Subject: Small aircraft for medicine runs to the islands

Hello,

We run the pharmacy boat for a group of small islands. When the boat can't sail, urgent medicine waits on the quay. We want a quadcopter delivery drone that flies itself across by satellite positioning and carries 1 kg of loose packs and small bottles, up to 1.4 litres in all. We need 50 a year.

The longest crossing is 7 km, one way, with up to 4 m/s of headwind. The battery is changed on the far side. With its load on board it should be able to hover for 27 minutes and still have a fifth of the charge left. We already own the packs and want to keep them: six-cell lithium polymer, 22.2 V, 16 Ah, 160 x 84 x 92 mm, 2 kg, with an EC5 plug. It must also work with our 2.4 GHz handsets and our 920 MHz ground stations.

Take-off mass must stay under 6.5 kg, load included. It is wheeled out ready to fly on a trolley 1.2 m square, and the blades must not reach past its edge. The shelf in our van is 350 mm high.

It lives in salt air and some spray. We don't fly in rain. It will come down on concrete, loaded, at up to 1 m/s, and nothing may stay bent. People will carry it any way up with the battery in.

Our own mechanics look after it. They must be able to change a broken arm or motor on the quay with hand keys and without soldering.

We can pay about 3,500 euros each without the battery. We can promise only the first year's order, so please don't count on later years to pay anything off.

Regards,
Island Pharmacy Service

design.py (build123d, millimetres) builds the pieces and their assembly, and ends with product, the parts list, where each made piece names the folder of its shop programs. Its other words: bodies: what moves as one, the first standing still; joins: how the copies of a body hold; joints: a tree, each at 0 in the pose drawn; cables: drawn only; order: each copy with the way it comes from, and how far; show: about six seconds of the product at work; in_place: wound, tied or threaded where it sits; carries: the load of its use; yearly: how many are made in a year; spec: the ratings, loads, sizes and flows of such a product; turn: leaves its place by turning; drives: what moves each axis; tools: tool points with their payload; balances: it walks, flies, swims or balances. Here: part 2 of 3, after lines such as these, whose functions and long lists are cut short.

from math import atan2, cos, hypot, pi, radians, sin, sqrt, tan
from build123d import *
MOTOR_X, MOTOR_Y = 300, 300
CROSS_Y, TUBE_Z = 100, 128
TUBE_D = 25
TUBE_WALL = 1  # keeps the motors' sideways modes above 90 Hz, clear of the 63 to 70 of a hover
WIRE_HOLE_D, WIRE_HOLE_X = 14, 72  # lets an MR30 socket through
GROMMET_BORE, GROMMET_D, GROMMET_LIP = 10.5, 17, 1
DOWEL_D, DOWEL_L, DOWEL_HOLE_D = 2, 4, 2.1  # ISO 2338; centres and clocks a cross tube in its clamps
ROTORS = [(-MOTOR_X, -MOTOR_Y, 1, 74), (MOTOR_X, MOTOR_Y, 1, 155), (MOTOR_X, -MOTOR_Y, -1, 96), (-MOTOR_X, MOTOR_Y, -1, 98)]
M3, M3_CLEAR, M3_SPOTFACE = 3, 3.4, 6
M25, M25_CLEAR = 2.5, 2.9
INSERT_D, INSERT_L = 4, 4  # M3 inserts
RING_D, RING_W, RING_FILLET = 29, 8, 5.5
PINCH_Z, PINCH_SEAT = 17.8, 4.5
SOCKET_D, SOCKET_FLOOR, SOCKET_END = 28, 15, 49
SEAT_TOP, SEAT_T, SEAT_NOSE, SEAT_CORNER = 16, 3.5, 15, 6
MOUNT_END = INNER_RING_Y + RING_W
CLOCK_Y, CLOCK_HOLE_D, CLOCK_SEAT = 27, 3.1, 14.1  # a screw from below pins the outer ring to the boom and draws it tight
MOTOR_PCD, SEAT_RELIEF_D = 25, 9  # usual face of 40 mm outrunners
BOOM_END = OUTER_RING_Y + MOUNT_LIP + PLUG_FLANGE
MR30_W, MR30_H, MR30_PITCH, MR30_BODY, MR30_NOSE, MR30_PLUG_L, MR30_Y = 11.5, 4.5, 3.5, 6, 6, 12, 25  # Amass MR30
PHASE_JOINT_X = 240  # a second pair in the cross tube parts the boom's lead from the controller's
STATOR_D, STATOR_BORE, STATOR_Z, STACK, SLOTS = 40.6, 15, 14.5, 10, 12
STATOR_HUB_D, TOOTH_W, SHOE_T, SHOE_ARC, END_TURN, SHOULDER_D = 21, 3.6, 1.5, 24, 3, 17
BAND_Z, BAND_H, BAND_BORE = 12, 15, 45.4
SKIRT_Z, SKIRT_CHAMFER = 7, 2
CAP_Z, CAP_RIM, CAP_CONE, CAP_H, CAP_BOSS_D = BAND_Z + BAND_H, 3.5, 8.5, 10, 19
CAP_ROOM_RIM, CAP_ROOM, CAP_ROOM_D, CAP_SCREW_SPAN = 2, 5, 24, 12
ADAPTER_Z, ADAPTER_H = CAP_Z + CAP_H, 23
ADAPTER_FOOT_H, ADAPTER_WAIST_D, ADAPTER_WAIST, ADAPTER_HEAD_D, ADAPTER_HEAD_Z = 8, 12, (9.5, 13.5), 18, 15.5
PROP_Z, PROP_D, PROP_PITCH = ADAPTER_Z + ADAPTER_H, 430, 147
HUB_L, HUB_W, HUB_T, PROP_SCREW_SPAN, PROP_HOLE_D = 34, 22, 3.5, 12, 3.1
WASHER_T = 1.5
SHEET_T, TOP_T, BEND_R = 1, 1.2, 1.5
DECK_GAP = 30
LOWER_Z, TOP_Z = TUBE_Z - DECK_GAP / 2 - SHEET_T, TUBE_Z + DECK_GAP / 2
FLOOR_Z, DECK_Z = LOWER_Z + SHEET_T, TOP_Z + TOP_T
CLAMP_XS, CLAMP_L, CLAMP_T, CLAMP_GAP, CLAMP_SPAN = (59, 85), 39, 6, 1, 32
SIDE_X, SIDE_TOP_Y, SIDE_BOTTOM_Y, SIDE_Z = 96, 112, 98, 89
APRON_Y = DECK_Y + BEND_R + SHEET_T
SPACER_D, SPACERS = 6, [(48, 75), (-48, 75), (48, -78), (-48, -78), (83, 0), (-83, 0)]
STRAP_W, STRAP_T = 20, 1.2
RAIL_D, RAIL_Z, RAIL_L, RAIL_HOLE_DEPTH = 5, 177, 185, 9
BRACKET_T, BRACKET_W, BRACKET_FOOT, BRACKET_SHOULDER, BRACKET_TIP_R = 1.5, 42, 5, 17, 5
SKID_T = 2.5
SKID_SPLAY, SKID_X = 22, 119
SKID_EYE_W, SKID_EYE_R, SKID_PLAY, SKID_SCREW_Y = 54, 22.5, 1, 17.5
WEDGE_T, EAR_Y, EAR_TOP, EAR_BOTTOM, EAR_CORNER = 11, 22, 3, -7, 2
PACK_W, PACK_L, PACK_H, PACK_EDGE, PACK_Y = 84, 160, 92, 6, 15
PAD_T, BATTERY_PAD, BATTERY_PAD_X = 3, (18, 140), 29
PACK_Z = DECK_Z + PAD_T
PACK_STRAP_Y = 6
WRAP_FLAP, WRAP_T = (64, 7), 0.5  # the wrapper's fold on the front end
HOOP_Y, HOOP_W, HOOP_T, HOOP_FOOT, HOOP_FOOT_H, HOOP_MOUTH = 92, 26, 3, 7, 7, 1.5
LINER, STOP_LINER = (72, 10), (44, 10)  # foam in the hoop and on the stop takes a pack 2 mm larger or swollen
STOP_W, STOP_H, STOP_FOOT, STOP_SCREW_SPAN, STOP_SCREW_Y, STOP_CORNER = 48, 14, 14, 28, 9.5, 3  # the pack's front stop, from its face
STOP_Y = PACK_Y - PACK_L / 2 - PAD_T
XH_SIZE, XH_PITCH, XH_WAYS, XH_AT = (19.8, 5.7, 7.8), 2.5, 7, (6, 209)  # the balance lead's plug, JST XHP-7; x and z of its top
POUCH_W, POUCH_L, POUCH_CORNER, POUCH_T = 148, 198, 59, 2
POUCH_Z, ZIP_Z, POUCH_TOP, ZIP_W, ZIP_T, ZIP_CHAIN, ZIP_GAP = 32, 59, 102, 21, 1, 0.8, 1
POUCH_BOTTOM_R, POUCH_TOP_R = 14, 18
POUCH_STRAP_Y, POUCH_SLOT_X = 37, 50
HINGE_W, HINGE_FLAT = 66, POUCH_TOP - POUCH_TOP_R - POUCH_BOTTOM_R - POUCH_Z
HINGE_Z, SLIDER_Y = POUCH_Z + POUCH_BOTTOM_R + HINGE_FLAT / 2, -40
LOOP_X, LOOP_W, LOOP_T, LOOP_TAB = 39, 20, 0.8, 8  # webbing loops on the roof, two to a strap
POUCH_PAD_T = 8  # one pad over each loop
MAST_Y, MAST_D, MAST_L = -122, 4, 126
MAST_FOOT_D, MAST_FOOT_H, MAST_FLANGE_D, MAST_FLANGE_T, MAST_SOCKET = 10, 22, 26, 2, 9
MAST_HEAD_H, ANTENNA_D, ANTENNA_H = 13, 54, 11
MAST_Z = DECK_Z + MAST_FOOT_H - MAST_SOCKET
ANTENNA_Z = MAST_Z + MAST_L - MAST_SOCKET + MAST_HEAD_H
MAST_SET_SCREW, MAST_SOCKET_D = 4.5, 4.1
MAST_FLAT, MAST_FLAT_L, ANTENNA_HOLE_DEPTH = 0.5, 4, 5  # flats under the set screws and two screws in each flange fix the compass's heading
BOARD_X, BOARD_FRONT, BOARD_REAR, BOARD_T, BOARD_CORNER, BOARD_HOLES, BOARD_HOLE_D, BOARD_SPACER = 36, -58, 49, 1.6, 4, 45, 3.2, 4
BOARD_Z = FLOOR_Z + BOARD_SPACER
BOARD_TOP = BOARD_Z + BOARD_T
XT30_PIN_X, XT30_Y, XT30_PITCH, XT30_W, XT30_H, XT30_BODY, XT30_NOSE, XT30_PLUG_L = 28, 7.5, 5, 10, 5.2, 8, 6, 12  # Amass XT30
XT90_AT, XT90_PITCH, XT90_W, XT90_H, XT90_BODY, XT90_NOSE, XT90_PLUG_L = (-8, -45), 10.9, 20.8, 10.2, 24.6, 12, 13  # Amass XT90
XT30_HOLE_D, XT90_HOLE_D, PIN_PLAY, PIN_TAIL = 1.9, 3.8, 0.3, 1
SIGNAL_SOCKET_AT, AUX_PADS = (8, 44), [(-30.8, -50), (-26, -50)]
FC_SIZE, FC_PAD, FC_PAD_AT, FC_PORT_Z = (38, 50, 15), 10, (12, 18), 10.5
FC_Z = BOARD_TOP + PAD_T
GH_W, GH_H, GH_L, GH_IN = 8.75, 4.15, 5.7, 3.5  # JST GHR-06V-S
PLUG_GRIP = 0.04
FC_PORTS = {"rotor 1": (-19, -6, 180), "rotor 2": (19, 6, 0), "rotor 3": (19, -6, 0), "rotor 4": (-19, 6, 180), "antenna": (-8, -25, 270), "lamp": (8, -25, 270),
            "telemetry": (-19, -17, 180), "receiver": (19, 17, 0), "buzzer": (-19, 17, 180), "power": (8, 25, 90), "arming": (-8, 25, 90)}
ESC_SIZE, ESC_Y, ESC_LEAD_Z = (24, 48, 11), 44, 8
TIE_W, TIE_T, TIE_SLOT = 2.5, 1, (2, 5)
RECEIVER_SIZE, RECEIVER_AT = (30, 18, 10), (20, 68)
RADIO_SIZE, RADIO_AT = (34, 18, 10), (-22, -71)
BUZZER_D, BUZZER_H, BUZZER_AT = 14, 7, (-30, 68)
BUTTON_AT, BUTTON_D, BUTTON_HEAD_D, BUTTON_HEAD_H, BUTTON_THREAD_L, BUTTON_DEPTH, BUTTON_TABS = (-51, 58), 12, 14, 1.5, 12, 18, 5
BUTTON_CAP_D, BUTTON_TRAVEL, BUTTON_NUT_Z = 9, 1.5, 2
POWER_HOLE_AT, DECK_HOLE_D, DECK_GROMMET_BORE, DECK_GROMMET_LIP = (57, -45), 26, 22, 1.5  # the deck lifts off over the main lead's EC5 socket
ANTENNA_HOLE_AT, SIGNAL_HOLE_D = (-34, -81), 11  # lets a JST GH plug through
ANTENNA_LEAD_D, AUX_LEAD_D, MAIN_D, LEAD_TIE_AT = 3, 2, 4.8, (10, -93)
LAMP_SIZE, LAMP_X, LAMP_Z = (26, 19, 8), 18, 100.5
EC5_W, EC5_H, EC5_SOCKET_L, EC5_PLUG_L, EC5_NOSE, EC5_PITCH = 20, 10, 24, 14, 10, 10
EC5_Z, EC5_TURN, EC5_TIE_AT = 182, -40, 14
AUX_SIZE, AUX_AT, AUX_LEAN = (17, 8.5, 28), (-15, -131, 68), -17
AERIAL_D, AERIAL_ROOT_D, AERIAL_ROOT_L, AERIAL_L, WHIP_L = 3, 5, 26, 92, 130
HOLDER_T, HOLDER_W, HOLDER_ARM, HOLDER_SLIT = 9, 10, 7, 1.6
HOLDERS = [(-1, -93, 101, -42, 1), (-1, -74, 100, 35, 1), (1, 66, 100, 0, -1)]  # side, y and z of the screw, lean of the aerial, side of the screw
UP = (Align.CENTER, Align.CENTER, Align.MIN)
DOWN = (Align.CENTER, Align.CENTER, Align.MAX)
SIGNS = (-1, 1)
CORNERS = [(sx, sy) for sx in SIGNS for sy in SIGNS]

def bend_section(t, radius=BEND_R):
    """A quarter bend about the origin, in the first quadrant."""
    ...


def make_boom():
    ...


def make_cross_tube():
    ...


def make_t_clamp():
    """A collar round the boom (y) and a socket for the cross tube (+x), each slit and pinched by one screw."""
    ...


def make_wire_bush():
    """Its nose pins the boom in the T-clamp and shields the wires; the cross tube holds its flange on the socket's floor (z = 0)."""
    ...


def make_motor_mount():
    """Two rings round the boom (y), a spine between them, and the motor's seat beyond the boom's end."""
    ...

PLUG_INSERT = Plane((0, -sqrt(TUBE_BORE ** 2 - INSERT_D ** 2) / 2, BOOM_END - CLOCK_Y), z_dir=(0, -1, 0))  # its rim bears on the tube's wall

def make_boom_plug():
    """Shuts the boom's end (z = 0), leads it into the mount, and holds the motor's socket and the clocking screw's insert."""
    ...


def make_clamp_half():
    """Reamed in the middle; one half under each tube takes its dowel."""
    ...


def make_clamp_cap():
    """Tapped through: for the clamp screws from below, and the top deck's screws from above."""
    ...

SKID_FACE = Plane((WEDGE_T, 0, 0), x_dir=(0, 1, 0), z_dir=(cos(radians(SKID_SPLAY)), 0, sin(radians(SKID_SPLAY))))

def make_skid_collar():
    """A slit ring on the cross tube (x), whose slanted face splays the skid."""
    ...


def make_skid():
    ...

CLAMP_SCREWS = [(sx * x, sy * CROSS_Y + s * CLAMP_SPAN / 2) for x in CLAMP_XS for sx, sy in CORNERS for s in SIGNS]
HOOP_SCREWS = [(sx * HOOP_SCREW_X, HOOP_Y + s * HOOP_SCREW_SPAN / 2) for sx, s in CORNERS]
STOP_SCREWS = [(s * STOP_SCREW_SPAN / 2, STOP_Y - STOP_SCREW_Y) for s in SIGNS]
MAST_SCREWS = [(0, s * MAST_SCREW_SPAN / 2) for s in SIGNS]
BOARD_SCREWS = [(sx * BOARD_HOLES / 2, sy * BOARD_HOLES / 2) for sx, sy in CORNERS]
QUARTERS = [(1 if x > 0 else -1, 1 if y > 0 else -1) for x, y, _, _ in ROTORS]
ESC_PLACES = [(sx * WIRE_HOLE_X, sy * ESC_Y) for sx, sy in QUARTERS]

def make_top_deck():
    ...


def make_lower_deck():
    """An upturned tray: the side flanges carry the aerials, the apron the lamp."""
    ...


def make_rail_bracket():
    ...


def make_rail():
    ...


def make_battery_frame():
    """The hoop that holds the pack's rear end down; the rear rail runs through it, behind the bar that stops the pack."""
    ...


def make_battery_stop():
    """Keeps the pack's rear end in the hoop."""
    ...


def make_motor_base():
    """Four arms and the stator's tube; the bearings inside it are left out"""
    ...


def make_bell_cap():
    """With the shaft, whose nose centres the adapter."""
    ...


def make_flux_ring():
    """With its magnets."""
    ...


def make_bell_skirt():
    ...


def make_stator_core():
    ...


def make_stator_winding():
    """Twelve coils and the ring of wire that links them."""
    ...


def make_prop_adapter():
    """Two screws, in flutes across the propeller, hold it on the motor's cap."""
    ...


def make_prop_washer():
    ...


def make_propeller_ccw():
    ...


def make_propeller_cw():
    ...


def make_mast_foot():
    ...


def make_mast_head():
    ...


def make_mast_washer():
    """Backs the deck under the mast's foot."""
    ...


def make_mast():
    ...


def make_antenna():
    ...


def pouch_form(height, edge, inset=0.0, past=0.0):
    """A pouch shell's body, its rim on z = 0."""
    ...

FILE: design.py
POUCH_SHELLS = {"top": (POUCH_TOP - ZIP_Z - ZIP_GAP / 2, POUCH_TOP_R), "bottom": (ZIP_Z - POUCH_Z - ZIP_GAP / 2, POUCH_BOTTOM_R)}


def pouch_shell(height, edge):
    outside, inside = pouch_form(height, edge), pouch_form(height, edge, POUCH_T)
    with BuildPart() as shell:
        add(outside)
        add(inside, mode=Mode.SUBTRACT)
    return shell.part


def make_pouch_top():
    return pouch_shell(*POUCH_SHELLS["top"])


def make_pouch_bottom():
    return pouch_shell(*POUCH_SHELLS["bottom"])


def make_zip():
    with BuildPart() as band:
        for proud, width in ((ZIP_T, ZIP_W), (ZIP_T + ZIP_CHAIN, 6)):  # the tapes, then the chain
            with BuildSketch():
                RectangleRounded(POUCH_W + 2 * proud, POUCH_L + 2 * proud, POUCH_CORNER + proud)
                RectangleRounded(POUCH_W, POUCH_L, POUCH_CORNER, mode=Mode.SUBTRACT)
            extrude(amount=width / 2, both=True)
        Box(POUCH_W, HINGE_W, ZIP_W, align=(Align.MIN, Align.CENTER, Align.CENTER), mode=Mode.SUBTRACT)
        with BuildSketch(Plane((POUCH_W / 2 + ZIP_T, SLIDER_Y, 0), x_dir=(0, 1, 0), z_dir=(1, 0, 0))):  # the slider and its pull
            RectangleRounded(13, 10, 3)
            with Locations((-8, 0)):
                SlotOverall(18, 7)
        extrude(amount=3)
    return band.part


def make_pouch_hinge():
    """A band of cloth round one side of both shells, between the zip's ends; x is upward and z inward."""
    with BuildPart() as hinge:
        Box(HINGE_FLAT, HINGE_W, ZIP_T, align=UP)
        for s, radius in zip(SIGNS, (POUCH_BOTTOM_R, POUCH_TOP_R)):
            with BuildSketch(Plane((s * HINGE_FLAT / 2, 0, radius + ZIP_T), x_dir=(s, 0, 0), z_dir=(0, s, 0))):
                add(bend_section(ZIP_T, radius))
            extrude(amount=HINGE_W / 2, both=True)
    return hinge.part


def make_pouch_loop():
    """Webbing that is sewn to the roof on both sides of a strap (x)."""
    with BuildPart() as webbing:
        with BuildSketch(Plane.YZ):
            Rectangle(STRAP_W + 2 * LOOP_TAB, LOOP_T, align=(Align.CENTER, Align.MIN))
            Rectangle(STRAP_W + 2 * LOOP_T, STRAP_T + LOOP_T, align=(Align.CENTER, Align.MIN))
            Rectangle(STRAP_W, STRAP_T, align=(Align.CENTER, Align.MIN), mode=Mode.SUBTRACT)
        extrude(amount=LOOP_W / 2, both=True)
    return webbing.part


def pad_outline(length, width):
    with BuildSketch() as outline:
        RectangleRounded(length, width, 2)
    return outline.sketch


def pad(length, width, t):
    with BuildPart() as foam:
        extrude(pad_outline(length, width), t)
    return foam.part


def make_battery_pad():
    return pad(*BATTERY_PAD, PAD_T)


def make_battery_liner():
    return pad(*LINER, PAD_T)


def make_stop_liner():
    return pad(*STOP_LINER, PAD_T)


def make_pouch_pad():
    return pad(LOOP_W, STRAP_W, POUCH_PAD_T)


def make_damping_pad():
    return pad(FC_PAD, FC_PAD, PAD_T)


def loop(inside, width, t):
    """A strap or tie drawn tight round a section in the x-z plane."""
    with BuildPart() as strap:
        with BuildSketch(Plane.XZ):
            add(inside)
            offset(amount=t)
            add(inside, mode=Mode.SUBTRACT)
        extrude(amount=width / 2, both=True)
    return strap.part


def make_battery_strap():
    with BuildSketch() as inside:
        Rectangle(PACK_W, TOP_T + PAD_T + PACK_H, align=(Align.CENTER, Align.MIN))
        fillet(inside.vertices().group_by(Axis.Y)[-1], PACK_EDGE)
    return loop(inside.sketch, STRAP_W, STRAP_T)


def make_pouch_strap():
    """Over the lower deck, down through its slots, and through the loops on the pouch's roof."""
    with BuildSketch() as inside:
        Rectangle(2 * POUCH_SLOT_X, FLOOR_Z - POUCH_TOP - STRAP_T, align=(Align.CENTER, Align.MAX))
    return loop(inside.sketch, STRAP_W, STRAP_T)


def tie(inside, head_at):
    strap = loop(inside, TIE_W, TIE_T)
    with BuildPart() as closed:
        add(strap)
        with Locations(head_at):
            Box(5, 4.7, 3.6, align=UP)
    return closed.part


def make_controller_tie():
    with BuildSketch() as inside:
        Rectangle(ESC_SIZE[0], ESC_SIZE[2] + SHEET_T, align=(Align.CENTER, Align.MIN))
        fillet(inside.vertices().group_by(Axis.Y)[-1], 2)
    return tie(inside.sketch, (0, 0, ESC_SIZE[2] + SHEET_T))


def bridged(width, height, over_w, over_h):
    """A body's section with rounded corners, its top at y = 0, and the tent that a tie makes over something that lies on it."""
    with BuildSketch() as inside:
        RectangleRounded(width, height, 0.4, align=(Align.CENTER, Align.MAX))
        Polygon((0.4 - width / 2, 0), (width / 2 - 0.4, 0), (over_w / 2, over_h), (-over_w / 2, over_h), align=None)
    return inside.sketch


def make_radio_tie():
    """Round the deck, the radio and the auxiliary leads on top of it, whose pull it takes."""
    return tie(bridged(RADIO_SIZE[0], RADIO_SIZE[2] + SHEET_T, 2 * AUX_LEAD_D, AUX_LEAD_D), (RADIO_SIZE[0] / 2 - 3, 0, 0.8))


def make_lead_tie():
    """Round the top deck and the two main leads on it."""
    with BuildSketch() as inside:
        Rectangle(2 * MAIN_D, MAIN_D + TOP_T, align=(Align.CENTER, Align.MIN))
        fillet(inside.vertices().group_by(Axis.Y)[-1], MAIN_D / 2)
    return tie(inside.sketch, (0, 0, MAIN_D + TOP_T))


def make_plug_tie():
    """Round the power socket, and through the mast tie."""
    return tie(bridged(EC5_W, EC5_H, TIE_W, TIE_T), (-EC5_W / 2 - 2.5, 0, -EC5_H / 2))


def make_mast_tie():
    """Round the mast, and through the plug tie."""
    back, half = MAST_D / 2 + TIE_T, TIE_W / 2
    with BuildSketch() as inside:
        Rectangle(MAST_D, MAST_D / 2 + back, align=(Align.CENTER, Align.MIN))
        fillet(inside.vertices().group_by(Axis.Y)[0], MAST_D / 2 - half)
        fillet(inside.vertices().group_by(Axis.Y)[-1], MAST_D / 2 - 0.1)
    return tie(inside.sketch, (0, 0, MAST_D / 2 + back))


def make_aerial_holder():
    """A slit clip: one screw (z) holds it on the flange and squeezes the aerial (y)."""
    with BuildPart() as holder:
        with BuildSketch(Plane.XZ) as section:
            with Locations((HOLDER_ARM, HOLDER_T / 2)):
                Circle(HOLDER_T / 2)
            with Locations((-4, 0)):
                Rectangle(HOLDER_ARM + 4, HOLDER_T, align=(Align.MIN, Align.MIN))
            with Locations((HOLDER_ARM, HOLDER_T / 2)):
                Circle(AERIAL_ROOT_D / 2, mode=Mode.SUBTRACT)
                Rectangle(2 * HOLDER_ARM, HOLDER_SLIT, align=(Align.MAX, Align.CENTER), mode=Mode.SUBTRACT)
        extrude(amount=HOLDER_W / 2, both=True)
        Cylinder(M3_CLEAR / 2, HOLDER_T, align=UP, mode=Mode.SUBTRACT)
    return holder.part


# ================================================================ Electrics
def board_outline():
    with BuildSketch() as outline:
        with Locations((0, BOARD_FRONT)):
            RectangleRounded(2 * BOARD_X, BOARD_REAR - BOARD_FRONT, BOARD_CORNER, align=(Align.CENTER, Align.MIN))
    return outline.sketch


def make_power_board():
    with BuildPart() as board:
        extrude(board_outline(), BOARD_T)
        with Locations(*BOARD_SCREWS):
            Cylinder(BOARD_HOLE_D / 2, BOARD_T, align=UP, mode=Mode.SUBTRACT)
        with Locations(*[(sx * XT30_PIN_X, sy * XT30_Y + s * XT30_PITCH / 2) for sx, sy in CORNERS for s in SIGNS]):
            Cylinder(XT30_HOLE_D / 2, BOARD_T, align=UP, mode=Mode.SUBTRACT)
        with Locations(*[(XT90_AT[0], XT90_AT[1] + s * XT90_PITCH / 2) for s in SIGNS]):
            Cylinder(XT90_HOLE_D / 2, BOARD_T, align=UP, mode=Mode.SUBTRACT)
    return board.part


def case(size, edge):
    """A closed case or sleeve with rounded edges, standing on z = 0."""
    with BuildPart() as box:
        Box(*size, align=UP)
        fillet(box.edges(), edge)
    return box.part


def make_battery():
    body, top = case((PACK_W, PACK_L, PACK_H), PACK_EDGE), PACK_H - PACK_EDGE
    with BuildPart() as pack:
        add(body)
        with BuildSketch(Plane.XZ.offset(PACK_L / 2)):
            Polygon((-WRAP_FLAP[0] / 2, top), (0, top - WRAP_FLAP[1]), (WRAP_FLAP[0] / 2, top), align=None)
        extrude(amount=WRAP_T)
    return pack.part


def make_balance_plug():
    """Hangs from its wires (z = 0), its two guide ribs toward the nose."""
    width, depth, height = XH_SIZE
    with BuildPart() as plug:
        Box(width - 2, depth - 1.6, height, align=DOWN)
        Box(width, depth, 1.5, align=DOWN)
        with Locations(*[(s * (XH_WAYS - 2) * XH_PITCH / 2, -depth / 2) for s in SIGNS]):
            Box(1, depth / 2, height, align=(Align.CENTER, Align.MIN, Align.MAX))
    return plug.part


def make_speed_controller():
    body = case(ESC_SIZE, 2)
    with BuildPart() as controller:
        add(body)
        with Locations(*[(x, s * 13, ESC_SIZE[2]) for x in (-6, -2, 2, 6) for s in SIGNS]):  # grooves of the heat sink
            Box(2, 16, 1.5, align=DOWN, mode=Mode.SUBTRACT)
    return controller.part


def make_flight_controller():
    body = case(FC_SIZE, 1.5)
    with BuildPart() as controller:
        add(body)
        with Locations(*[Location((x, y, FC_PORT_Z), (0, 0, turn)) for x, y, turn in FC_PORTS.values()]):
            Box(2 * GH_IN, GH_W, GH_H, mode=Mode.SUBTRACT)
    return controller.part


def make_signal_plug():
    with BuildPart() as plug:
        with Locations((-GH_IN, 0, 0)):
            Box(GH_L, GH_W + PLUG_GRIP, GH_H, align=(Align.MIN, Align.CENTER, Align.CENTER))
    return plug.part


def make_receiver():
    return case(RECEIVER_SIZE, 1.5)


def make_telemetry_radio():
    return case(RADIO_SIZE, 1.5)


def make_buzzer():
    with BuildPart() as buzzer:
        Cylinder(BUZZER_D / 2, BUZZER_H, align=UP)
        with Locations((0, 0, BUZZER_H)):
            Hole(1, 2)
    return buzzer.part


def make_arming_switch():
    with BuildPart() as body:
        Cylinder(BUTTON_HEAD_D / 2, BUTTON_HEAD_H, align=UP)
        chamfer(body.edges().sort_by(Axis.Z)[-1], 0.8)
        Cylinder(BUTTON_D / 2, BUTTON_THREAD_L, align=DOWN)
        Cylinder(BUTTON_D / 2 - 1, BUTTON_DEPTH, align=DOWN)
        with Locations(*[(s * BUTTON_TABS / 2, 0, -BUTTON_DEPTH) for s in SIGNS]):
            Box(0.5, 2.2, 5, align=DOWN)
        with Locations(*[Location((s * BUTTON_TABS / 2, 0, -BUTTON_DEPTH - 3), (0, 90, 0)) for s in SIGNS]):
            Cylinder(0.6, 1, mode=Mode.SUBTRACT)
        with Locations((0, 0, BUTTON_HEAD_H - 2.6 - BUTTON_TRAVEL)):
            Cylinder(BUTTON_CAP_D / 2 + 0.1, 9, align=UP, mode=Mode.SUBTRACT)
    return body.part


def make_arming_button():
    with BuildPart() as button:
        with Locations((0, 0, BUTTON_HEAD_H - 2.5)):
            Cylinder(BUTTON_CAP_D / 2, 2.8, align=UP)
        fillet(button.edges().sort_by(Axis.Z)[-1], 0.25)
    return button.part


def make_button_nut():
    with BuildPart() as nut:
        with BuildSketch(Plane.XY.offset(-BUTTON_NUT_Z)):
            RegularPolygon(BUTTON_HEAD_D / 2, 6, major_radius=False)
            Circle(BUTTON_D / 2 + 0.04, mode=Mode.SUBTRACT)
        extrude(amount=-3)
    return nut.part


def make_status_lamp():
    with BuildPart() as lamp:
        with BuildSketch():
            RectangleRounded(*LAMP_SIZE[:2], 4)
        extrude(amount=LAMP_SIZE[2])
        chamfer(lamp.edges().group_by(Axis.Z)[-1], 2)
        with Locations((0, 0, LAMP_SIZE[2] - 5)):
            Sphere(6.5, arc_size1=30)
    return lamp.part


def keyed(width, height):
    """The section of an XT plug, across y and z: two corners are cut off, so that it fits one way only."""
    with BuildSketch() as section:
        Rectangle(width, height)
        chamfer(section.vertices().group_by(Axis.X)[0], height / 4)
    return section.sketch


def connector(section, start, end, nose=None, nose_l=0.0, mode=Mode.ADD):
    """A connector body along x, with a nose that stands out of its +x end, or a shroud for one."""
    with BuildPart() as body:
        with BuildSketch(Plane.YZ.offset(start)):
            add(section)
        extrude(amount=end - start)
        if nose:
            with BuildSketch(Plane.YZ.offset(end)):
                add(nose)
            extrude(amount=nose_l if mode == Mode.ADD else -nose_l, mode=mode)
    return body.part


def with_pins(body, height, pitch, hole):
    """A board socket's two pins, down through the board."""
    with BuildPart() as socket:
        add(body)
        with Locations(*[(0, s * pitch / 2, -height / 2) for s in SIGNS]):
            Cylinder((hole - PIN_PLAY) / 2, BOARD_T + PIN_TAIL, align=DOWN)
    return socket.part


def make_controller_socket():
    body = connector(Rectangle(XT30_W, XT30_H), -2, XT30_BODY, keyed(XT30_W - 1.4 + PLUG_GRIP, XT30_H - 1.4), XT30_NOSE)
    return with_pins(body, XT30_H, XT30_PITCH, XT30_HOLE_D)


def make_controller_plug():
    return connector(keyed(XT30_W, XT30_H), -XT30_PLUG_L, 0, keyed(XT30_W - 1.4, XT30_H - 1.4).rotate(Axis.Z, 180), XT30_NOSE, Mode.SUBTRACT)


def make_main_socket():
    body = connector(Rectangle(XT90_W, XT90_H), -2.5, XT90_BODY, keyed(XT90_W - 2, XT90_H - 2).rotate(Axis.Z, 180), XT90_NOSE, Mode.SUBTRACT)
    return with_pins(body, XT90_H, XT90_PITCH, XT90_HOLE_D)


def make_main_plug():
    return connector(keyed(XT90_W, XT90_H), -XT90_PLUG_L, 0, keyed(XT90_W - 2 + PLUG_GRIP, XT90_H - 2), XT90_NOSE)


def ec_section(width, height):
    """The section of an EC plug: one pole round, one square."""
    with BuildSketch() as section:
        Rectangle(width, height)
        fillet(section.vertices().group_by(Axis.X)[0], height / 2 - 0.5)
        fillet(section.vertices().group_by(Axis.X)[-1], 1.5)
    return section.sketch


def make_power_socket():
    return connector(ec_section(EC5_W, EC5_H), -EC5_SOCKET_L, 0, SlotOverall(EC5_W - 3, EC5_H - 3), EC5_NOSE, Mode.SUBTRACT)


def make_battery_plug():
    return connector(ec_section(EC5_W, EC5_H), -EC5_PLUG_L, 0, SlotOverall(EC5_W - 3 + PLUG_GRIP, EC5_H - 3), EC5_NOSE)


def make_motor_socket():
    return connector(keyed(MR30_W, MR30_H), -MR30_BODY, 0, keyed(MR30_W - 1.2 + PLUG_GRIP, MR30_H - 1.2), MR30_NOSE)


def make_motor_plug():
    return connector(keyed(MR30_W, MR30_H), -MR30_PLUG_L, 0, keyed(MR30_W - 1.2, MR30_H - 1.2), MR30_NOSE, Mode.SUBTRACT)


def make_auxiliary_plug():
    width, height, length = AUX_SIZE
    section = ec_section(width, height)
    with BuildPart() as plug:
        extrude(section, -length)
        with Locations(*[(s * width / 4, 0, -length) for s in SIGNS]):
            Cylinder(2.8, 9, align=UP, mode=Mode.SUBTRACT)
    return plug.part


def aerial(length):
    """From the top of its root down along -z."""
    with BuildPart() as rod:
        Cylinder(AERIAL_D / 2, length, align=DOWN)
        Cylinder(AERIAL_ROOT_D / 2, AERIAL_ROOT_L, align=DOWN)
        fillet(rod.edges().sort_by(Axis.Z)[0], 1)
    return rod.part


def make_receiver_aerial():
    return aerial(AERIAL_L)


def make_telemetry_aerial():
    return aerial(WHIP_L)


# ================================================================ Standard parts
def sleeve(d, bore, length, align=UP):
    with BuildPart() as ring:
        Cylinder(d / 2, length, align=align)
        Cylinder(bore / 2, length, align=align, mode=Mode.SUBTRACT)
    return ring.part


def socket_screw(d, length, head_d, head_h, key, dome=0.0):
    with BuildPart() as screw:
        Cylinder(head_d / 2, head_h, align=UP)
        top = screw.edges().sort_by(Axis.Z)[-1]
        fillet(top, dome) if dome else chamfer(top, d / 10)
        Cylinder(d / 2, length, align=DOWN)
        with BuildSketch(Plane.XY.offset(head_h)):
            RegularPolygon(key / 2, 6, major_radius=False)
        extrude(amount=-0.6 * head_h, mode=Mode.SUBTRACT)
    return screw.part


def cap_screw(length):
    """ISO 4762, M3."""
    return socket_screw(M3, length, 5.5, 3, 2.5)


def button_screw(d, length):
    """ISO 7380."""
    return socket_screw(d, length, *{2.5: (4.7, 1.5, 1.5, 1.2), 3: (5.7, 1.65, 2, 1.4)}[d])


def make_set_screw():
    with BuildPart() as screw:
        Cylinder(M3 / 2, 3, align=DOWN)
        with BuildSketch():
            RegularPolygon(0.75, 6, major_radius=False)
        extrude(amount=-1.2, mode=Mode.SUBTRACT)
    return screw.part


def make_lock_nut():
    with BuildPart() as nut:
        with BuildSketch():
            RegularPolygon(2.75, 6, major_radius=False)
        extrude(amount=2.4)
        Cylinder(2.6, 4, align=UP)
        Cylinder(M3 / 2, 4, align=UP, mode=Mode.SUBTRACT)
    return nut.part


def make_dowel():
    with BuildPart() as dowel:
        Cylinder(DOWEL_D / 2, DOWEL_L, align=UP)
        chamfer(dowel.edges().filter_by(GeomType.CIRCLE), 0.2)
    return dowel.part


def deck_grommet(hole_d, bore):
    with BuildPart() as grommet:
        with Locations((0, 0, DECK_GROMMET_LIP / 2), (0, 0, -TOP_T - DECK_GROMMET_LIP / 2)):
            Cylinder(hole_d / 2 + DECK_GROMMET_LIP, DECK_GROMMET_LIP)
        fillet(grommet.edges(), 0.4 * DECK_GROMMET_LIP)
        Cylinder(hole_d / 2, TOP_T, align=DOWN)
        Hole(bore / 2)
    return grommet.part


def make_deck_grommet():
    return deck_grommet(DECK_HOLE_D, DECK_GROMMET_BORE)


def make_antenna_grommet():
    """Slit to go over the lead, which it grips; the slit is left out"""
    return deck_grommet(SIGNAL_HOLE_D, ANTENNA_LEAD_D)


def make_tube_grommet():
    """As it lies in the wall of a tube along x, its hole along +y; the slit that lets it over the wires is left out"""
    outer, inner = TUBE_D / 2, TUBE_D / 2 - TUBE_WALL
    lips = [sleeve(2 * r1, 2 * r0, TUBE_D) for r0, r1 in ((inner - GROMMET_LIP, outer + GROMMET_LIP), (inner, outer))]
    across, along = Plane((-TUBE_D / 2, 0, 0), z_dir=(1, 0, 0)).location, Plane((0, 0, 0), z_dir=(0, 1, 0)).location
    groove = across * lips[1] - along * sleeve(WIRE_HOLE_D, GROMMET_BORE, TUBE_D)
    ring = along * sleeve(GROMMET_D, GROMMET_BORE, TUBE_D)
    with BuildPart() as grommet:
        add(across * lips[0])
        add(ring, mode=Mode.INTERSECT)
        add(groove, mode=Mode.SUBTRACT)
    return grommet.part


# ================================================================ Places
def facing(origin, normal):
    return Plane(origin, z_dir=normal).location


DOWNWARD = Rot(180, 0, 0)
MOUNTS = [Pos(x, y, TUBE_Z) * Rot(0, 0, 180 * (y > 0)) for x, y, _, _ in ROTORS]
SEATS = [mount * Pos(0, 0, SEAT_TOP) for mount in MOUNTS]
BELLS = [Pos(x, y, TUBE_Z + SEAT_TOP) * Rot(0, 0, angle) for x, y, _, angle in ROTORS]
BOOM_PLUGS = [mount * Pos(0, BOOM_END, 0) * Rot(90, 0, 0) for mount in MOUNTS]
MR30S = [mount * Pos(0, MR30_Y, 0) * Rot(0, 0, -90) for mount in MOUNTS]
PHASE_JOINTS = [Pos(sx * PHASE_JOINT_X, sy * CROSS_Y, TUBE_Z) * Rot(0, 0, 180 * (sx < 0)) for sx, sy in QUARTERS]
CROSS_TUBES = [Pos(0, s * CROSS_Y, TUBE_Z) * Rot(0, 0, 180 * (s > 0)) for s in SIGNS]
T_CLAMPS = [Pos(sx * MOTOR_X, sy * CROSS_Y, TUBE_Z) * Rot(0, 0, 180 * (sx > 0)) for sx, sy in QUARTERS]
COLLARS = [Pos(sx * (SKID_X - WEDGE_T), sy * CROSS_Y, TUBE_Z) * Rot(0, 0, 180 * (sx < 0)) for sx, sy in QUARTERS]
SKIDS = [Pos(s * (SKID_X - WEDGE_T), 0, TUBE_Z) * Rot(0, 0, 180 * (s < 0)) * SKID_FACE.location for s in SIGNS]
CLAMPS = [Pos(sx * x, sy * CROSS_Y, TUBE_Z) for x in CLAMP_XS for sx, sy in CORNERS]
XT30S = [Pos(sx * XT30_PIN_X, sy * XT30_Y, BOARD_TOP + XT30_H / 2) * Rot(0, 0, 180 * (sx < 0)) for sx, sy in QUARTERS]
XT90 = Pos(*XT90_AT, BOARD_TOP + XT90_H / 2)
PORTS = {name: Pos(x, y, FC_Z + FC_PORT_Z) * Rot(0, 0, turn) for name, (x, y, turn) in FC_PORTS.items()}
EC5_ON_MAST = Pos(0, MAST_Y, EC5_Z) * Rot(0, 0, EC5_TURN)
EC5_BACK = -MAST_D / 2 - 2 * TIE_T
EC5 = EC5_ON_MAST * Pos(EC5_TIE_AT, EC5_BACK - EC5_H / 2, 0) * Rot(90, 0, 0)
AUX = Pos(*AUX_AT) * Rot(0, AUX_LEAN, 0)
HOLDER_PLACES = [Plane((s * SIDE_X, y, z), x_dir=(0, -hand * cos(radians(lean)), -hand * sin(radians(lean))), z_dir=(s, 0, 0)).location for s, y, z, lean, hand in HOLDERS]
AERIALS = [Pos((place * Pos(HOLDER_ARM, 0, HOLDER_T / 2)).position) * Rot(lean, 0, 0) * Pos(0, 0, HOLDER_W / 2 + 1) for place, (_, _, _, lean, _) in zip(HOLDER_PLACES, HOLDERS)]
MAST_FOOT, MAST_HEAD = Pos(0, MAST_Y, DECK_Z), Pos(0, MAST_Y, ANTENNA_Z) * DOWNWARD
LINER_Y = HOOP_Y - HOOP_W / 2 + HOOP_MOUTH + LINER[1] / 2
LINERS = [Pos(0, LINER_Y, PACK_Z + PACK_H), *[Pos(s * PACK_W / 2, LINER_Y, PACK_Z + PACK_H / 2) * Rot(0, 90 * s, 0) for s in SIGNS]]
LOOPS = [Pos(sx * LOOP_X, sy * POUCH_STRAP_Y, POUCH_TOP) for sx, sy in CORNERS]
BALANCE = Pos(XH_AT[0], PACK_Y - (PACK_L + XH_SIZE[1]) / 2, XH_AT[1])

if __name__ == "__main__":
    boom, cross_tube, t_clamp, motor_mount, lower_half, clamp_cap = make_boom(), make_cross_tube(), make_t_clamp(), make_motor_mount(), make_clamp_half(), make_clamp_cap()
    skid, skid_collar, rail, rail_bracket = make_skid(), make_skid_collar(), make_rail(), make_rail_bracket()
    motor_base, stator_core, stator_winding = make_motor_base(), make_stator_core(), make_stator_winding()
    bell_cap, flux_ring, bell_skirt = make_bell_cap(), make_flux_ring(), make_bell_skirt()
    prop_adapter, prop_washer, propeller_ccw, propeller_cw = make_prop_adapter(), make_prop_washer(), make_propeller_ccw(), make_propeller_cw()
    wire_bush, dowel, lock_nut, set_screw = make_wire_bush(), make_dowel(), make_lock_nut(), make_set_screw()
    deck_spacer, board_spacer, insert = sleeve(SPACER_D, M3, DECK_GAP), sleeve(SPACER_D, BOARD_HOLE_D, BOARD_SPACER), sleeve(INSERT_D, M3, INSERT_L, DOWN)
    m3x8, m3x10, m3x12, m3x16 = [cap_screw(length) for length in (8, 10, 12, 16)]
    button_m3x5, button_m3x6, button_m3x8, button_m3x10, button_m3x25 = [button_screw(M3, length) for length in (5, 6, 8, 10, 25)]
    button_m25x6 = button_screw(M25, 6)
    tube_grommet, boom_plug, aerial_holder, receiver_aerial = make_tube_grommet(), make_boom_plug(), make_aerial_holder(), make_receiver_aerial()
    battery_pad, battery_liner, pouch_pad, damping_pad = make_battery_pad(), make_battery_liner(), make_pouch_pad(), make_damping_pad()
    pouch_loop, pouch_strap = make_pouch_loop(), make_pouch_strap()
    speed_controller, controller_tie, signal_plug = make_speed_controller(), make_controller_tie(), make_signal_plug()
    controller_socket, controller_plug, motor_socket, motor_plug = make_controller_socket(), make_controller_plug(), make_motor_socket(), make_motor_plug()

    assembly = Compound(children=[
        Pos(0, 0, LOWER_Z) * make_lower_deck(),  # Lower deck-1
        Pos(0, 0, TOP_Z) * make_top_deck(),  # Top deck-1
        *[place * cross_tube for place in CROSS_TUBES],  # Cross tube
        *[place * Pos(CLAMP_XS[0], 0, -DECK_GAP / 2) * dowel for place in CROSS_TUBES],  # Tube dowel
        *[Pos(s * MOTOR_X, 0, TUBE_Z) * Rot(0, 0, 180 * (s > 0)) * boom for s in SIGNS],  # Boom
        *[place * DOWNWARD * lower_half for place in CLAMPS],  # Clamp half
        *[place * clamp_cap for place in CLAMPS],  # Clamp cap
        *[Pos(x, y, LOWER_Z) * DOWNWARD * button_m3x25 for x, y in CLAMP_SCREWS],  # Clamp screw
        *[Pos(x, y, DECK_Z) * button_m3x6 for x, y in CLAMP_SCREWS if abs(x) == CLAMP_XS[0]],  # Deck screw
        *[Pos(x, y, DECK_Z + BRACKET_T) * button_m3x8 for x, y in CLAMP_SCREWS if abs(x) == CLAMP_XS[1]],  # Bracket screw
        *[Pos(x, y, FLOOR_Z) * deck_spacer for x, y in SPACERS],  # Deck spacer
        *[Pos(x, y, z) * side * button_m3x6 for z, side in ((LOWER_Z, DOWNWARD), (DECK_Z, Rot())) for x, y in SPACERS],  # Spacer screw
        *[place * t_clamp for place in T_CLAMPS],  # T-clamp
        *[place * facing((-PINCH_SEAT, 0, PINCH_Z), (-1, 0, 0)) * m3x10 for place in T_CLAMPS],  # Boom pinch screw
        *[place * facing((SOCKET_END - RING_W / 2, PINCH_SEAT, PINCH_Z), (0, 1, 0)) * m3x10 for place in T_CLAMPS],  # Socket pinch screw
        *[Pos(sx * WIRE_HOLE_X, sy * CROSS_Y, TUBE_Z) * Rot(0, 0, 180 * (sy > 0)) * tube_grommet for sx, sy in QUARTERS],  # Tube grommet
        *[place * facing((SOCKET_FLOOR, 0, 0), (1, 0, 0)) * wire_bush for place in T_CLAMPS],  # Wire bush
        *[place * motor_socket for place in PHASE_JOINTS],  # Phase socket
        *[place * Rot(0, 180, 0) * motor_plug for place in PHASE_JOINTS],  # Phase plug
        *[place * boom_plug for place in BOOM_PLUGS],  # Boom plug
        *[place * PLUG_INSERT.location * insert for place in BOOM_PLUGS],  # Boom insert
        *[place * motor_socket for place in MR30S],  # Motor socket
        *[place * Rot(0, 180, 0) * motor_plug for place in MR30S],  # Motor plug
        *[place * motor_mount for place in MOUNTS],  # Motor mount
        *[place * facing((PINCH_SEAT, MOUNT_END - RING_W / 2, PINCH_Z), (1, 0, 0)) * m3x10 for place in MOUNTS],  # Mount pinch screw

        *[place * Pos(0, CLOCK_Y, -CLOCK_SEAT) * DOWNWARD * button_m3x8 for place in MOUNTS],  # Clocking screw
        *[place * skid_collar for place in COLLARS],  # Skid collar
        *[place * facing((RING_W, PINCH_SEAT, -PINCH_Z), (0, 1, 0)) * m3x10 for place in COLLARS],  # Collar pinch screw
        *[place * skid for place in SKIDS],  # Skid
        *[place * Pos(sy * CROSS_Y + s * SKID_SCREW_Y, 0, SKID_T) * button_m3x8 for place in SKIDS for sy, s in CORNERS],  # Skid screw
        *[Pos(sx * CLAMP_XS[1], sy * CROSS_Y, DECK_Z) * Rot(0, 0, 180 * (sx < 0)) * rail_bracket for sx, sy in CORNERS],  # Rail bracket
        *[Pos(0, s * CROSS_Y, RAIL_Z) * rail for s in SIGNS],  # Rail
        *[facing((sx * (RAIL_L / 2 + BRACKET_T), sy * CROSS_Y, RAIL_Z), (sx, 0, 0)) * button_m25x6 for sx, sy in CORNERS],  # Rail screw

        *[seat * motor_base for seat in SEATS],  # Motor base
        *[seat * Pos(0, 0, -SEAT_T) * hole * DOWNWARD * m3x8 for seat in SEATS for hole in PolarLocations(MOTOR_PCD / 2, 4, 45)],  # Motor screw
        *[seat * Pos(0, 0, STATOR_Z) * stator_core for seat in SEATS],  # Stator core
        *[seat * Pos(0, 0, STATOR_Z) * stator_winding for seat in SEATS],  # Stator winding
        *[bell * Pos(0, 0, CAP_Z) * bell_cap for bell in BELLS],  # Bell cap
        *[bell * Pos(0, 0, BAND_Z) * flux_ring for bell in BELLS],  # Flux ring
        *[bell * Pos(0, 0, SKIRT_Z) * bell_skirt for bell in BELLS],  # Bell skirt
        *[bell * Pos(0, 0, ADAPTER_Z) * prop_adapter for bell in BELLS],  # Propeller adapter
        *[bell * Pos(0, s * CAP_SCREW_SPAN / 2, ADAPTER_Z + ADAPTER_FOOT_H) * m3x12 for bell in BELLS for s in SIGNS],  # Adapter screw
        *[bell * Pos(0, 0, PROP_Z) * propeller_ccw for bell in BELLS[:2]],  # Propeller CCW
        *[bell * Pos(0, 0, PROP_Z) * propeller_cw for bell in BELLS[2:]],  # Propeller CW
        *[bell * Pos(0, 0, PROP_Z + HUB_T) * prop_washer for bell in BELLS],  # Propeller washer
        *[bell * Pos(s * PROP_SCREW_SPAN / 2, 0, PROP_Z + HUB_T + WASHER_T) * m3x10 for bell in BELLS for s in SIGNS],  # Propeller screw

        Pos(0, HOOP_Y, DECK_Z) * make_battery_frame(),  # Battery frame-1
        *[Pos(x, y, DECK_Z) * DOWNWARD * insert for x, y in HOOP_SCREWS],  # Frame insert
        *[Pos(x, y, TOP_Z) * DOWNWARD * button_m3x5 for x, y in HOOP_SCREWS],  # Frame screw
        *[Pos(s * BATTERY_PAD_X, PACK_Y, DECK_Z) * battery_pad for s in SIGNS],  # Battery pad
        Pos(0, STOP_Y, DECK_Z) * make_battery_stop(),  # Battery stop-1
        *[Pos(x, y, DECK_Z + BRACKET_T) * button_m3x8 for x, y in STOP_SCREWS],  # Stop screw
        *[Pos(x, y, TOP_Z) * DOWNWARD * lock_nut for x, y in STOP_SCREWS],  # Stop nut
        *[place * battery_liner for place in LINERS],  # Battery liner
        Pos(0, STOP_Y + PAD_T, DECK_Z + STOP_H - STOP_LINER[1] / 2) * Rot(90, 0, 0) * make_stop_liner(),  # Stop liner-1
        Pos(0, PACK_Y, PACK_Z) * make_battery(),  # Battery-1
        BALANCE * make_balance_plug(),  # Balance plug-1
        Pos(0, PACK_STRAP_Y, TOP_Z) * make_battery_strap(),  # Battery strap-1
        MAST_FOOT * make_mast_foot(),  # Mast foot-1
        Pos(0, MAST_Y, TOP_Z - WASHER_T) * make_mast_washer(),  # Mast washer-1
        *[MAST_FOOT * Pos(x, y, MAST_FLANGE_T) * button_m3x10 for x, y in MAST_SCREWS],  # Mast screw
        *[Pos(x, MAST_Y + y, TOP_Z - WASHER_T) * DOWNWARD * lock_nut for x, y in MAST_SCREWS],  # Mast nut
        Pos(0, MAST_Y, MAST_Z) * make_mast(),  # Mast-1
        MAST_HEAD * make_mast_head(),  # Mast head-1
        *[place * facing((MAST_D / 2 - MAST_FLAT + 3, 0, h - MAST_SET_SCREW), (1, 0, 0)) * set_screw for place, h in ((MAST_FOOT, MAST_FOOT_H), (MAST_HEAD, MAST_HEAD_H))],  # Mast set screw
        Pos(0, MAST_Y, ANTENNA_Z) * make_antenna(),  # Satellite antenna-1
        *[MAST_HEAD * Pos(x, y, MAST_FLANGE_T) * button_m3x6 for x, y in MAST_SCREWS],  # Antenna screw
        Pos(0, 0, ZIP_Z + ZIP_GAP / 2) * make_pouch_top(),  # Pouch top-1
        Pos(0, 0, ZIP_Z - ZIP_GAP / 2) * DOWNWARD * make_pouch_bottom(),  # Pouch bottom-1
        Pos(0, 0, ZIP_Z) * make_zip(),  # Zip-1
        Plane((POUCH_W / 2 + ZIP_T, 0, HINGE_Z), x_dir=(0, 0, 1), z_dir=(-1, 0, 0)).location * make_pouch_hinge(),  # Pouch hinge-1
        *[place * pouch_loop for place in LOOPS],  # Pouch loop
        *[place * Pos(0, 0, STRAP_T + LOOP_T) * pouch_pad for place in LOOPS],  # Pouch pad
        *[Pos(0, s * POUCH_STRAP_Y, FLOOR_Z) * pouch_strap for s in SIGNS],  # Pouch strap

        Pos(0, 0, BOARD_Z) * make_power_board(),  # Power board-1
        *[Pos(x, y, FLOOR_Z) * board_spacer for x, y in BOARD_SCREWS],  # Board spacer
        *[Pos(x, y, BOARD_TOP) * m3x12 for x, y in BOARD_SCREWS],  # Board screw
        *[Pos(x, y, LOWER_Z) * DOWNWARD * lock_nut for x, y in BOARD_SCREWS],  # Board nut
        *[place * controller_socket for place in XT30S],  # Controller socket
        *[place * Pos(XT30_BODY, 0, 0) * Rot(0, 0, 180) * controller_plug for place in XT30S],  # Controller plug
        XT90 * make_main_socket(),  # Main socket-1
        XT90 * Pos(XT90_BODY, 0, 0) * Rot(0, 0, 180) * make_main_plug(),  # Main plug-1
        *[Pos(x, y, FLOOR_Z) * speed_controller for x, y in ESC_PLACES],  # Speed controller
        *[Pos(x, y, LOWER_Z) * controller_tie for x, y in ESC_PLACES],  # Controller tie
        *[Pos(sx * FC_PAD_AT[0], sy * FC_PAD_AT[1], BOARD_TOP) * damping_pad for sx, sy in CORNERS],  # Damping pad
        Pos(0, 0, FC_Z) * make_flight_controller(),  # Flight controller-1
        *[place * signal_plug for place in PORTS.values()],  # Signal plug
        Pos(*RECEIVER_AT, FLOOR_Z) * make_receiver(),  # Receiver-1
        Pos(*RADIO_AT, FLOOR_Z) * make_telemetry_radio(),  # Telemetry radio-1
        Pos(*RADIO_AT, FLOOR_Z + RADIO_SIZE[2]) * make_radio_tie(),  # Radio tie-1
        Pos(*BUZZER_AT, FLOOR_Z) * make_buzzer(),  # Buzzer-1
        Pos(*BUTTON_AT, DECK_Z) * make_arming_switch(),  # Arming switch-1
        Pos(*BUTTON_AT, DECK_Z) * make_arming_button(),  # Arming button-1
        Pos(*BUTTON_AT, TOP_Z + BUTTON_NUT_Z) * make_button_nut(),  # Button nut-1
        Pos(LAMP_X, -APRON_Y, LAMP_Z) * Rot(90, 0, 0) * make_status_lamp(),  # Status lamp-1
        Pos(*POWER_HOLE_AT, DECK_Z) * make_deck_grommet(),  # Deck grommet-1
        Pos(*ANTENNA_HOLE_AT, DECK_Z) * make_antenna_grommet(),  # Antenna grommet-1
        Pos(*LEAD_TIE_AT, TOP_Z) * Rot(0, 0, 90) * make_lead_tie(),  # Lead tie-1
        EC5 * make_power_socket(),  # Power socket-1
        EC5 * Rot(0, 0, 180) * Rot(180, 0, 0) * make_battery_plug(),  # Battery plug-1
        EC5_ON_MAST * Plane((0, EC5_BACK, 0), x_dir=(0, 0, 1), z_dir=(0, 1, 0)).location * make_plug_tie(),  # Plug tie-1
        EC5_ON_MAST * Pos(0, EC5_BACK + TIE_T, 0) * Rot(-90, 0, 0) * make_mast_tie(),  # Mast tie-1
        AUX * make_auxiliary_plug(),  # Auxiliary plug-1
        *[place * aerial_holder for place in HOLDER_PLACES],  # Aerial holder
        *[place * Pos(0, 0, HOLDER_T) * m3x16 for place in HOLDER_PLACES],  # Holder screw
        *[place * Pos(0, 0, -SHEET_T) * DOWNWARD * lock_nut for place in HOLDER_PLACES],  # Holder nut
        AERIALS[0] * make_telemetry_aerial(),  # Telemetry aerial-1
        *[place * receiver_aerial for place in AERIALS[1:]],  # Receiver aerial
    ])


# ================================================================ Wiring
PHASE_D, PHASE_PITCH, FEED_D, SIGNAL_D, PAIR_D = 3, 3.1, 3.2, 1.6, 1.2
SLACK_X, SLACK_FOLDS, SLACK_RISE, SLACK_RAMP = 114, 6, 3 * PHASE_D, 12  # 65 mm of slack draws the phase socket out of the cross tube's end


def at(place, x=0.0, y=0.0, z=0.0):
    return tuple((place * Pos(x, y, z)).position)


def lead(d, colour, *corners):
    """A cable on the frame, straight from corner to corner and bent to three diameters' radius at each."""
    points = [Vector(c) for c in corners]
    ways = [(b - a).normalized() for a, b in zip(points, points[1:])]
    through = [(points[0], ways[0])]
    for corner, before, after in zip(points[1:], ways, ways[1:]):
        reach = 3 * d * tan(radians(before.get_angle(after)) / 2)
        through += [(corner - before * reach, before), (corner + after * reach, after)]
    through.append((points[-1], ways[-1]))
    kept = [p for p, q in zip(through, through[1:]) if (q[0] - p[0]).length > 1] + through[-1:]
    return {"d": d, "finish": colour + " rubber", "through": [["frame", [round(v, 2) for v in p], [round(v, 3) for v in way]] for p, way in kept]}


def rotor_leads(k):
    """The controller's three phases in the cross tube, the boom's lead, the motor's three tails, the controller's two feeds, and its signal lead."""
    sx, sy = QUARTERS[k]
    z, outer, inner = FLOOR_Z + ESC_LEAD_Z, ESC_Y + ESC_SIZE[1] / 2, ESC_Y - ESC_SIZE[1] / 2
    leads = []
    socket_y, plug_y = MOTOR_Y - MR30_Y - MR30_BODY, MOTOR_Y - MR30_Y + MR30_PLUG_L
    folds = [(SLACK_X + 2 * SLACK_RISE * n, s * SLACK_RISE * (-1) ** n) for n in range(SLACK_FOLDS) for s in (1, -1)]
    first, last = folds[0][0], folds[-1][0]
    slack = [(first - 2 * SLACK_RAMP, 0), (first - SLACK_RAMP, SLACK_RISE), *folds, (last + SLACK_RAMP, SLACK_RISE), (last + 2 * SLACK_RAMP, 0)]
    for pin, colour in ((-1, "black"), (0, "red"), (1, "black")):
        side, pin_x, pin_y = pin * PHASE_PITCH, MOTOR_X + pin * MR30_PITCH, CROSS_Y - pin * MR30_PITCH
        near_x, far_x = WIRE_HOLE_X + side, MOTOR_X + side
        phase = [(near_x, outer, z), (near_x, outer + 3, z), (near_x, CROSS_Y - 17, TUBE_Z), (near_x, CROSS_Y - side, TUBE_Z),
                 *[(x, CROSS_Y - side, TUBE_Z + rise) for x, rise in slack], (PHASE_JOINT_X - MR30_BODY, pin_y, TUBE_Z)]
        boom = [(PHASE_JOINT_X + MR30_PLUG_L, pin_y, TUBE_Z), (far_x, CROSS_Y - side, TUBE_Z), (pin_x, socket_y, TUBE_Z)]
        tail = [(pin_x, plug_y, TUBE_Z), (pin_x, plug_y + 6, TUBE_Z), (far_x, MOTOR_Y + 5, TUBE_Z - 18), (far_x, MOTOR_Y + 28, TUBE_Z - 1),
                (far_x, MOTOR_Y + 13, TUBE_Z + SEAT_TOP + STATOR_Z - END_TURN - 0.5)]
        leads += [lead(PHASE_D, colour, *[(sx * x, sy * y, h) for x, y, h in way]) for way in (phase, boom, tail)]
    plug_x, plug_z = XT30_PIN_X + XT30_BODY + XT30_PLUG_L, BOARD_TOP + XT30_H / 2
    for side in SIGNS:
        y = XT30_Y - side * XT30_PITCH / 2
        way = [(WIRE_HOLE_X + 4 * side, inner, z), (WIRE_HOLE_X + 4 * side, y, plug_z), (plug_x, y, plug_z)]
        leads.append(lead(FEED_D, "red" if side * sx * sy > 0 else "black", *[(sx * x, sy * y, h) for x, y, h in way]))
    port = PORTS[f"rotor {k + 1}"]
    _, port_y, port_z = at(port)
    leads.append(lead(SIGNAL_D, "white", (sx * (WIRE_HOLE_X - 9), sy * inner, z), (sx * (WIRE_HOLE_X - 9), sy * (inner - 5), z + 2), (sx * 52, port_y, port_z), at(port, GH_L - GH_IN)))
    return leads


def to_port(name, d, colour, *corners, run=9, pin=0.0):
    return lead(d, colour, *corners, at(PORTS[name], run, pin), at(PORTS[name], GH_L - GH_IN, pin))


def pair_to_port(name, *corners, apart=(0, 0, 1)):
    """A red and a black lead side by side; the signal wires lie between them."""
    way = [*corners, at(PORTS[name], 9), at(PORTS[name], GH_L - GH_IN)]
    return [lead(PAIR_D, colour, *[Vector(p) + Vector(apart) * side * 0.7 * PAIR_D for p in way]) for side, colour in zip(SIGNS, ("black", "red"))]


def balance_lead(n):
    """One of the pack's cell taps, from its front top edge down to the plug."""
    x, front, top = (n - (XH_WAYS - 1) / 2) * XH_PITCH, PACK_Y - PACK_L / 2, PACK_Z + PACK_H - PACK_EDGE
    return lead(PAIR_D, "black" if n % 2 else "red", (x, front, top), (x, front - 5, top), at(BALANCE, x, 0, 5), at(BALANCE, x))


def aerial_lead(k, *corners):
    return lead(1.2, "grey", at(AERIALS[k]), at(AERIALS[k], z=5), *corners)


PORT_Z, MAIN_X, XT90_Z = FC_Z + FC_PORT_Z, XT90_BODY + XT90_PLUG_L, BOARD_TOP + XT90_H / 2
POWER_X, POWER_Y = POWER_HOLE_AT
RED_Y, BLACK_Y, MAIN_Z = LEAD_TIE_AT[1] - MAIN_D / 2, LEAD_TIE_AT[1] + MAIN_D / 2, DECK_Z + MAIN_D / 2
AUX_Z, RADIO_X, RADIO_Y = TOP_Z - 1.25, *RADIO_AT
TIED_Z = FLOOR_Z + RADIO_SIZE[2] + AUX_LEAD_D / 2

# Rails, and what each feeds:
#   22.2 V, 20 A each through a 30 A fuse: XT30, 14 AWG, speed controller limited to 23 A, three 16 AWG phases, MR30, boom lead, MR30, motor; no brakes, encoders or fans
#   22.2 V, 3 A through a 4 A fuse: the auxiliary EC3 plug
#   5 V, 2 A from the board's regulator behind a 2 A fuse, by a six-way lead with the current and voltage signals: flight controller
#   5 V and signals from the flight controller, one JST GH lead each: four speed controllers, satellite antenna, lamp, receiver, telemetry radio, buzzer
#   The arming button is an input of the flight controller, and is pressed with the rotors at rest. They are stopped from afar, by the radio's motor cut;
#   each speed controller stops by itself when its signal fails, and pulling the EC5 plug cuts the drives dead. A multirotor carries no contactor.
# A signal lead of several cores is drawn as one cable, or as its red and black cores
CABLES = [
    *[cable for k in range(len(ROTORS)) for cable in rotor_leads(k)],
    lead(MAIN_D, "red", at(EC5, EC5_PLUG_L, EC5_PITCH / 2), at(EC5, EC5_PLUG_L + 17, EC5_PITCH / 2), (38, -138, 152), (57, -100, 149.5), (66, -60, 150), (66, 34, 150), (PACK_W / 2, 72, 156)),
    lead(MAIN_D, "black", at(EC5, EC5_PLUG_L, -EC5_PITCH / 2), at(EC5, EC5_PLUG_L + 8, -EC5_PITCH / 2), (41, -154, 156), (61, -108, 156), (66, -62, 155.5), (66, 30, 155.5), (PACK_W / 2, 66, 163)),
    lead(MAIN_D, "red", at(EC5, -EC5_SOCKET_L, EC5_PITCH / 2), at(EC5, -EC5_SOCKET_L - 17, EC5_PITCH / 2), (-12, RED_Y, MAIN_Z), (30, RED_Y, MAIN_Z), (POWER_X + 2.7, -87, 161), (POWER_X + 2.7, POWER_Y - 3, 163),
         (POWER_X + 2.7, POWER_Y - 3, XT90_Z), at(XT90, MAIN_X, -XT90_PITCH / 2)),
    lead(MAIN_D, "black", at(EC5, -EC5_SOCKET_L, -EC5_PITCH / 2), at(EC5, -EC5_SOCKET_L - 8, -EC5_PITCH / 2), (-28, BLACK_Y, MAIN_Z), (25, BLACK_Y, MAIN_Z), (POWER_X - 2.7, -83, 161), (POWER_X - 2.7, POWER_Y + 3, 162),
         (POWER_X - 2.7, POWER_Y + 3, XT90_Z), at(XT90, MAIN_X, XT90_PITCH / 2)),
    *[balance_lead(n) for n in range(XH_WAYS)],
    *[lead(AUX_LEAD_D, colour, (x, y, BOARD_TOP), (x, y, 128), (RADIO_X + side, RADIO_Y + 7, TIED_Z), (RADIO_X + side, RADIO_Y - 10, TIED_Z), (RADIO_X + side, -87, AUX_Z), (side - 17, -104, AUX_Z),
           (side - 10, -129, 138), (2 * side - 26, -137, 104), at(AUX, side * 4, 0, 12), at(AUX, side * 4))
      for (x, y), side, colour in zip(AUX_PADS, SIGNS, ("black", "red"))],
    to_port("antenna", ANTENNA_LEAD_D, "black", (16, MAST_Y, ANTENNA_Z), (13, MAST_Y - 4, 268), (-2, MAST_Y - 7, 232), (-28, -124, 186), (-38, -119, 153), (ANTENNA_HOLE_AT[0], -100, 155), (*ANTENNA_HOLE_AT, 156),
            (*ANTENNA_HOLE_AT, PORT_Z), (-8, -60, PORT_Z)),
    *pair_to_port("lamp", (LAMP_X, -APRON_Y, LAMP_Z), (LAMP_X, -112, LAMP_Z), (LAMP_X, -86, 110), (LAMP_X, -76, PORT_Z), (8, -50, PORT_Z), apart=(1, 0, 0)),
    *pair_to_port("telemetry", (-35, RADIO_Y + RADIO_SIZE[1] / 2, 121), (-35, -56, 121), (-40, -44, 130), (-38, -17, PORT_Z)),
    *pair_to_port("receiver", (32, RECEIVER_AT[1] - RECEIVER_SIZE[1] / 2, 120), (32, 55, 120), (40, 44, 130), (38, 17, PORT_Z)),
    *pair_to_port("buzzer", (BUZZER_AT[0], BUZZER_AT[1] - BUZZER_D / 2, 117), (BUZZER_AT[0], 56, 117), (-40, 46, 122), (-38, 17, PORT_Z)),
    to_port("power", 2.4, "red", (*SIGNAL_SOCKET_AT, BOARD_TOP + 4), (*SIGNAL_SOCKET_AT, PORT_Z), run=6),
    *[to_port("arming", PAIR_D, colour, (BUTTON_AT[0] + side * BUTTON_TABS / 2, BUTTON_AT[1] - 1, 123), (BUTTON_AT[0] + side * BUTTON_TABS / 2, 48 + side, 123),
              (-44, 42 + side, PORT_Z), (side - 8, 42 + side, PORT_Z), pin=-side)
      for side, colour in zip(SIGNS, ("black", "red"))],
    aerial_lead(0, (-100, -62, 131), (-56, -62, 130), (-48, -72, 119), (RADIO_X - RADIO_SIZE[0] / 2, -72, 119)),
    aerial_lead(1, (-100, -72, 116), (-89, -54, 116), (-89, 50, 116), (-86, 69, 134), (-14, 70.5, 134), (-4, 72, 119), (RECEIVER_AT[0] - RECEIVER_SIZE[0] / 2, 72, 119)),
    aerial_lead(2, (100, 62, 130), (56, 62, 130), (46, RECEIVER_AT[1], 119), (RECEIVER_AT[0] + RECEIVER_SIZE[0] / 2, RECEIVER_AT[1], 119)),
]


# ================================================================ Product
def copies(name, count, first=0):
    return [f"{name}-{first + i + 1}" for i in range(count)]


def of(k, name, count=1):
    """The copies of a piece that belong to rotor or corner k."""
    return copies(name, count, k * count)


def one(k, name):
    return f"{name}-{k + 1}"


def propeller_of(k):
    return one(k % 2, "Propeller CCW" if ROTORS[k][2] > 0 else "Propeller CW")


def put(names, way, travel):
    return {"put": [names] if isinstance(names, str) else names, "from": [round(v, 4) for v in way], "travel": travel}


def way_of(place, x=0, y=0, z=0):
    return tuple(Vector(at(place, x, y, z)) - place.position)


def group(name, *steps):
    return {"group": name, "steps": list(steps)}


def made(folder, material, finish):
    return {"folder": folder, "material": material, "finish": finish}


def bought(name, material, finish, grams, **more):
    return {"bought": name, "material": material, "finish": finish, "grams": grams, **more}


def tapped_m3(places, top, bottom):
    return [{"male": False, "d": M3, "pitch": 0.5, "from": [x, y, top], "to": [x, y, bottom]} for x, y in places]


def screw(name):
    return {"bought": name, "material": "stainless steel 316", "finish": "blackened steel"}


ABOVE, BELOW, FOUR = (0, 0, 1), (0, 0, -1), range(len(ROTORS))
ALLOY, HARD_ALLOY, SHEET = "aluminium 6061-T6", "aluminium 7075-T6", "aluminium 5052-H32"
BLACK, GOLD, SILVER = "#1d1f24 anodised aluminium", "#d9b548 anodised aluminium", "aluminium"
BUTTON = "panel push button 12 mm, momentary, flush, 2 A"
MOTOR = "brushless outrunner motor 4110, 400 KV, 6S 25.2 V, 25 A, 550 W, balanced"
MOTOR_PARTS = ("Motor base", "Stator core", "Stator winding", "Bell cap", "Flux ring", "Bell skirt")
RODS = ["Telemetry aerial-1", *copies("Receiver aerial", 2)]


def rotor_body(k):
    singles = ("Bell cap", "Flux ring", "Bell skirt", "Propeller adapter", "Propeller washer")
    return [*[one(k, name) for name in singles], *of(k, "Adapter screw", 2), *of(k, "Propeller screw", 2), propeller_of(k)]
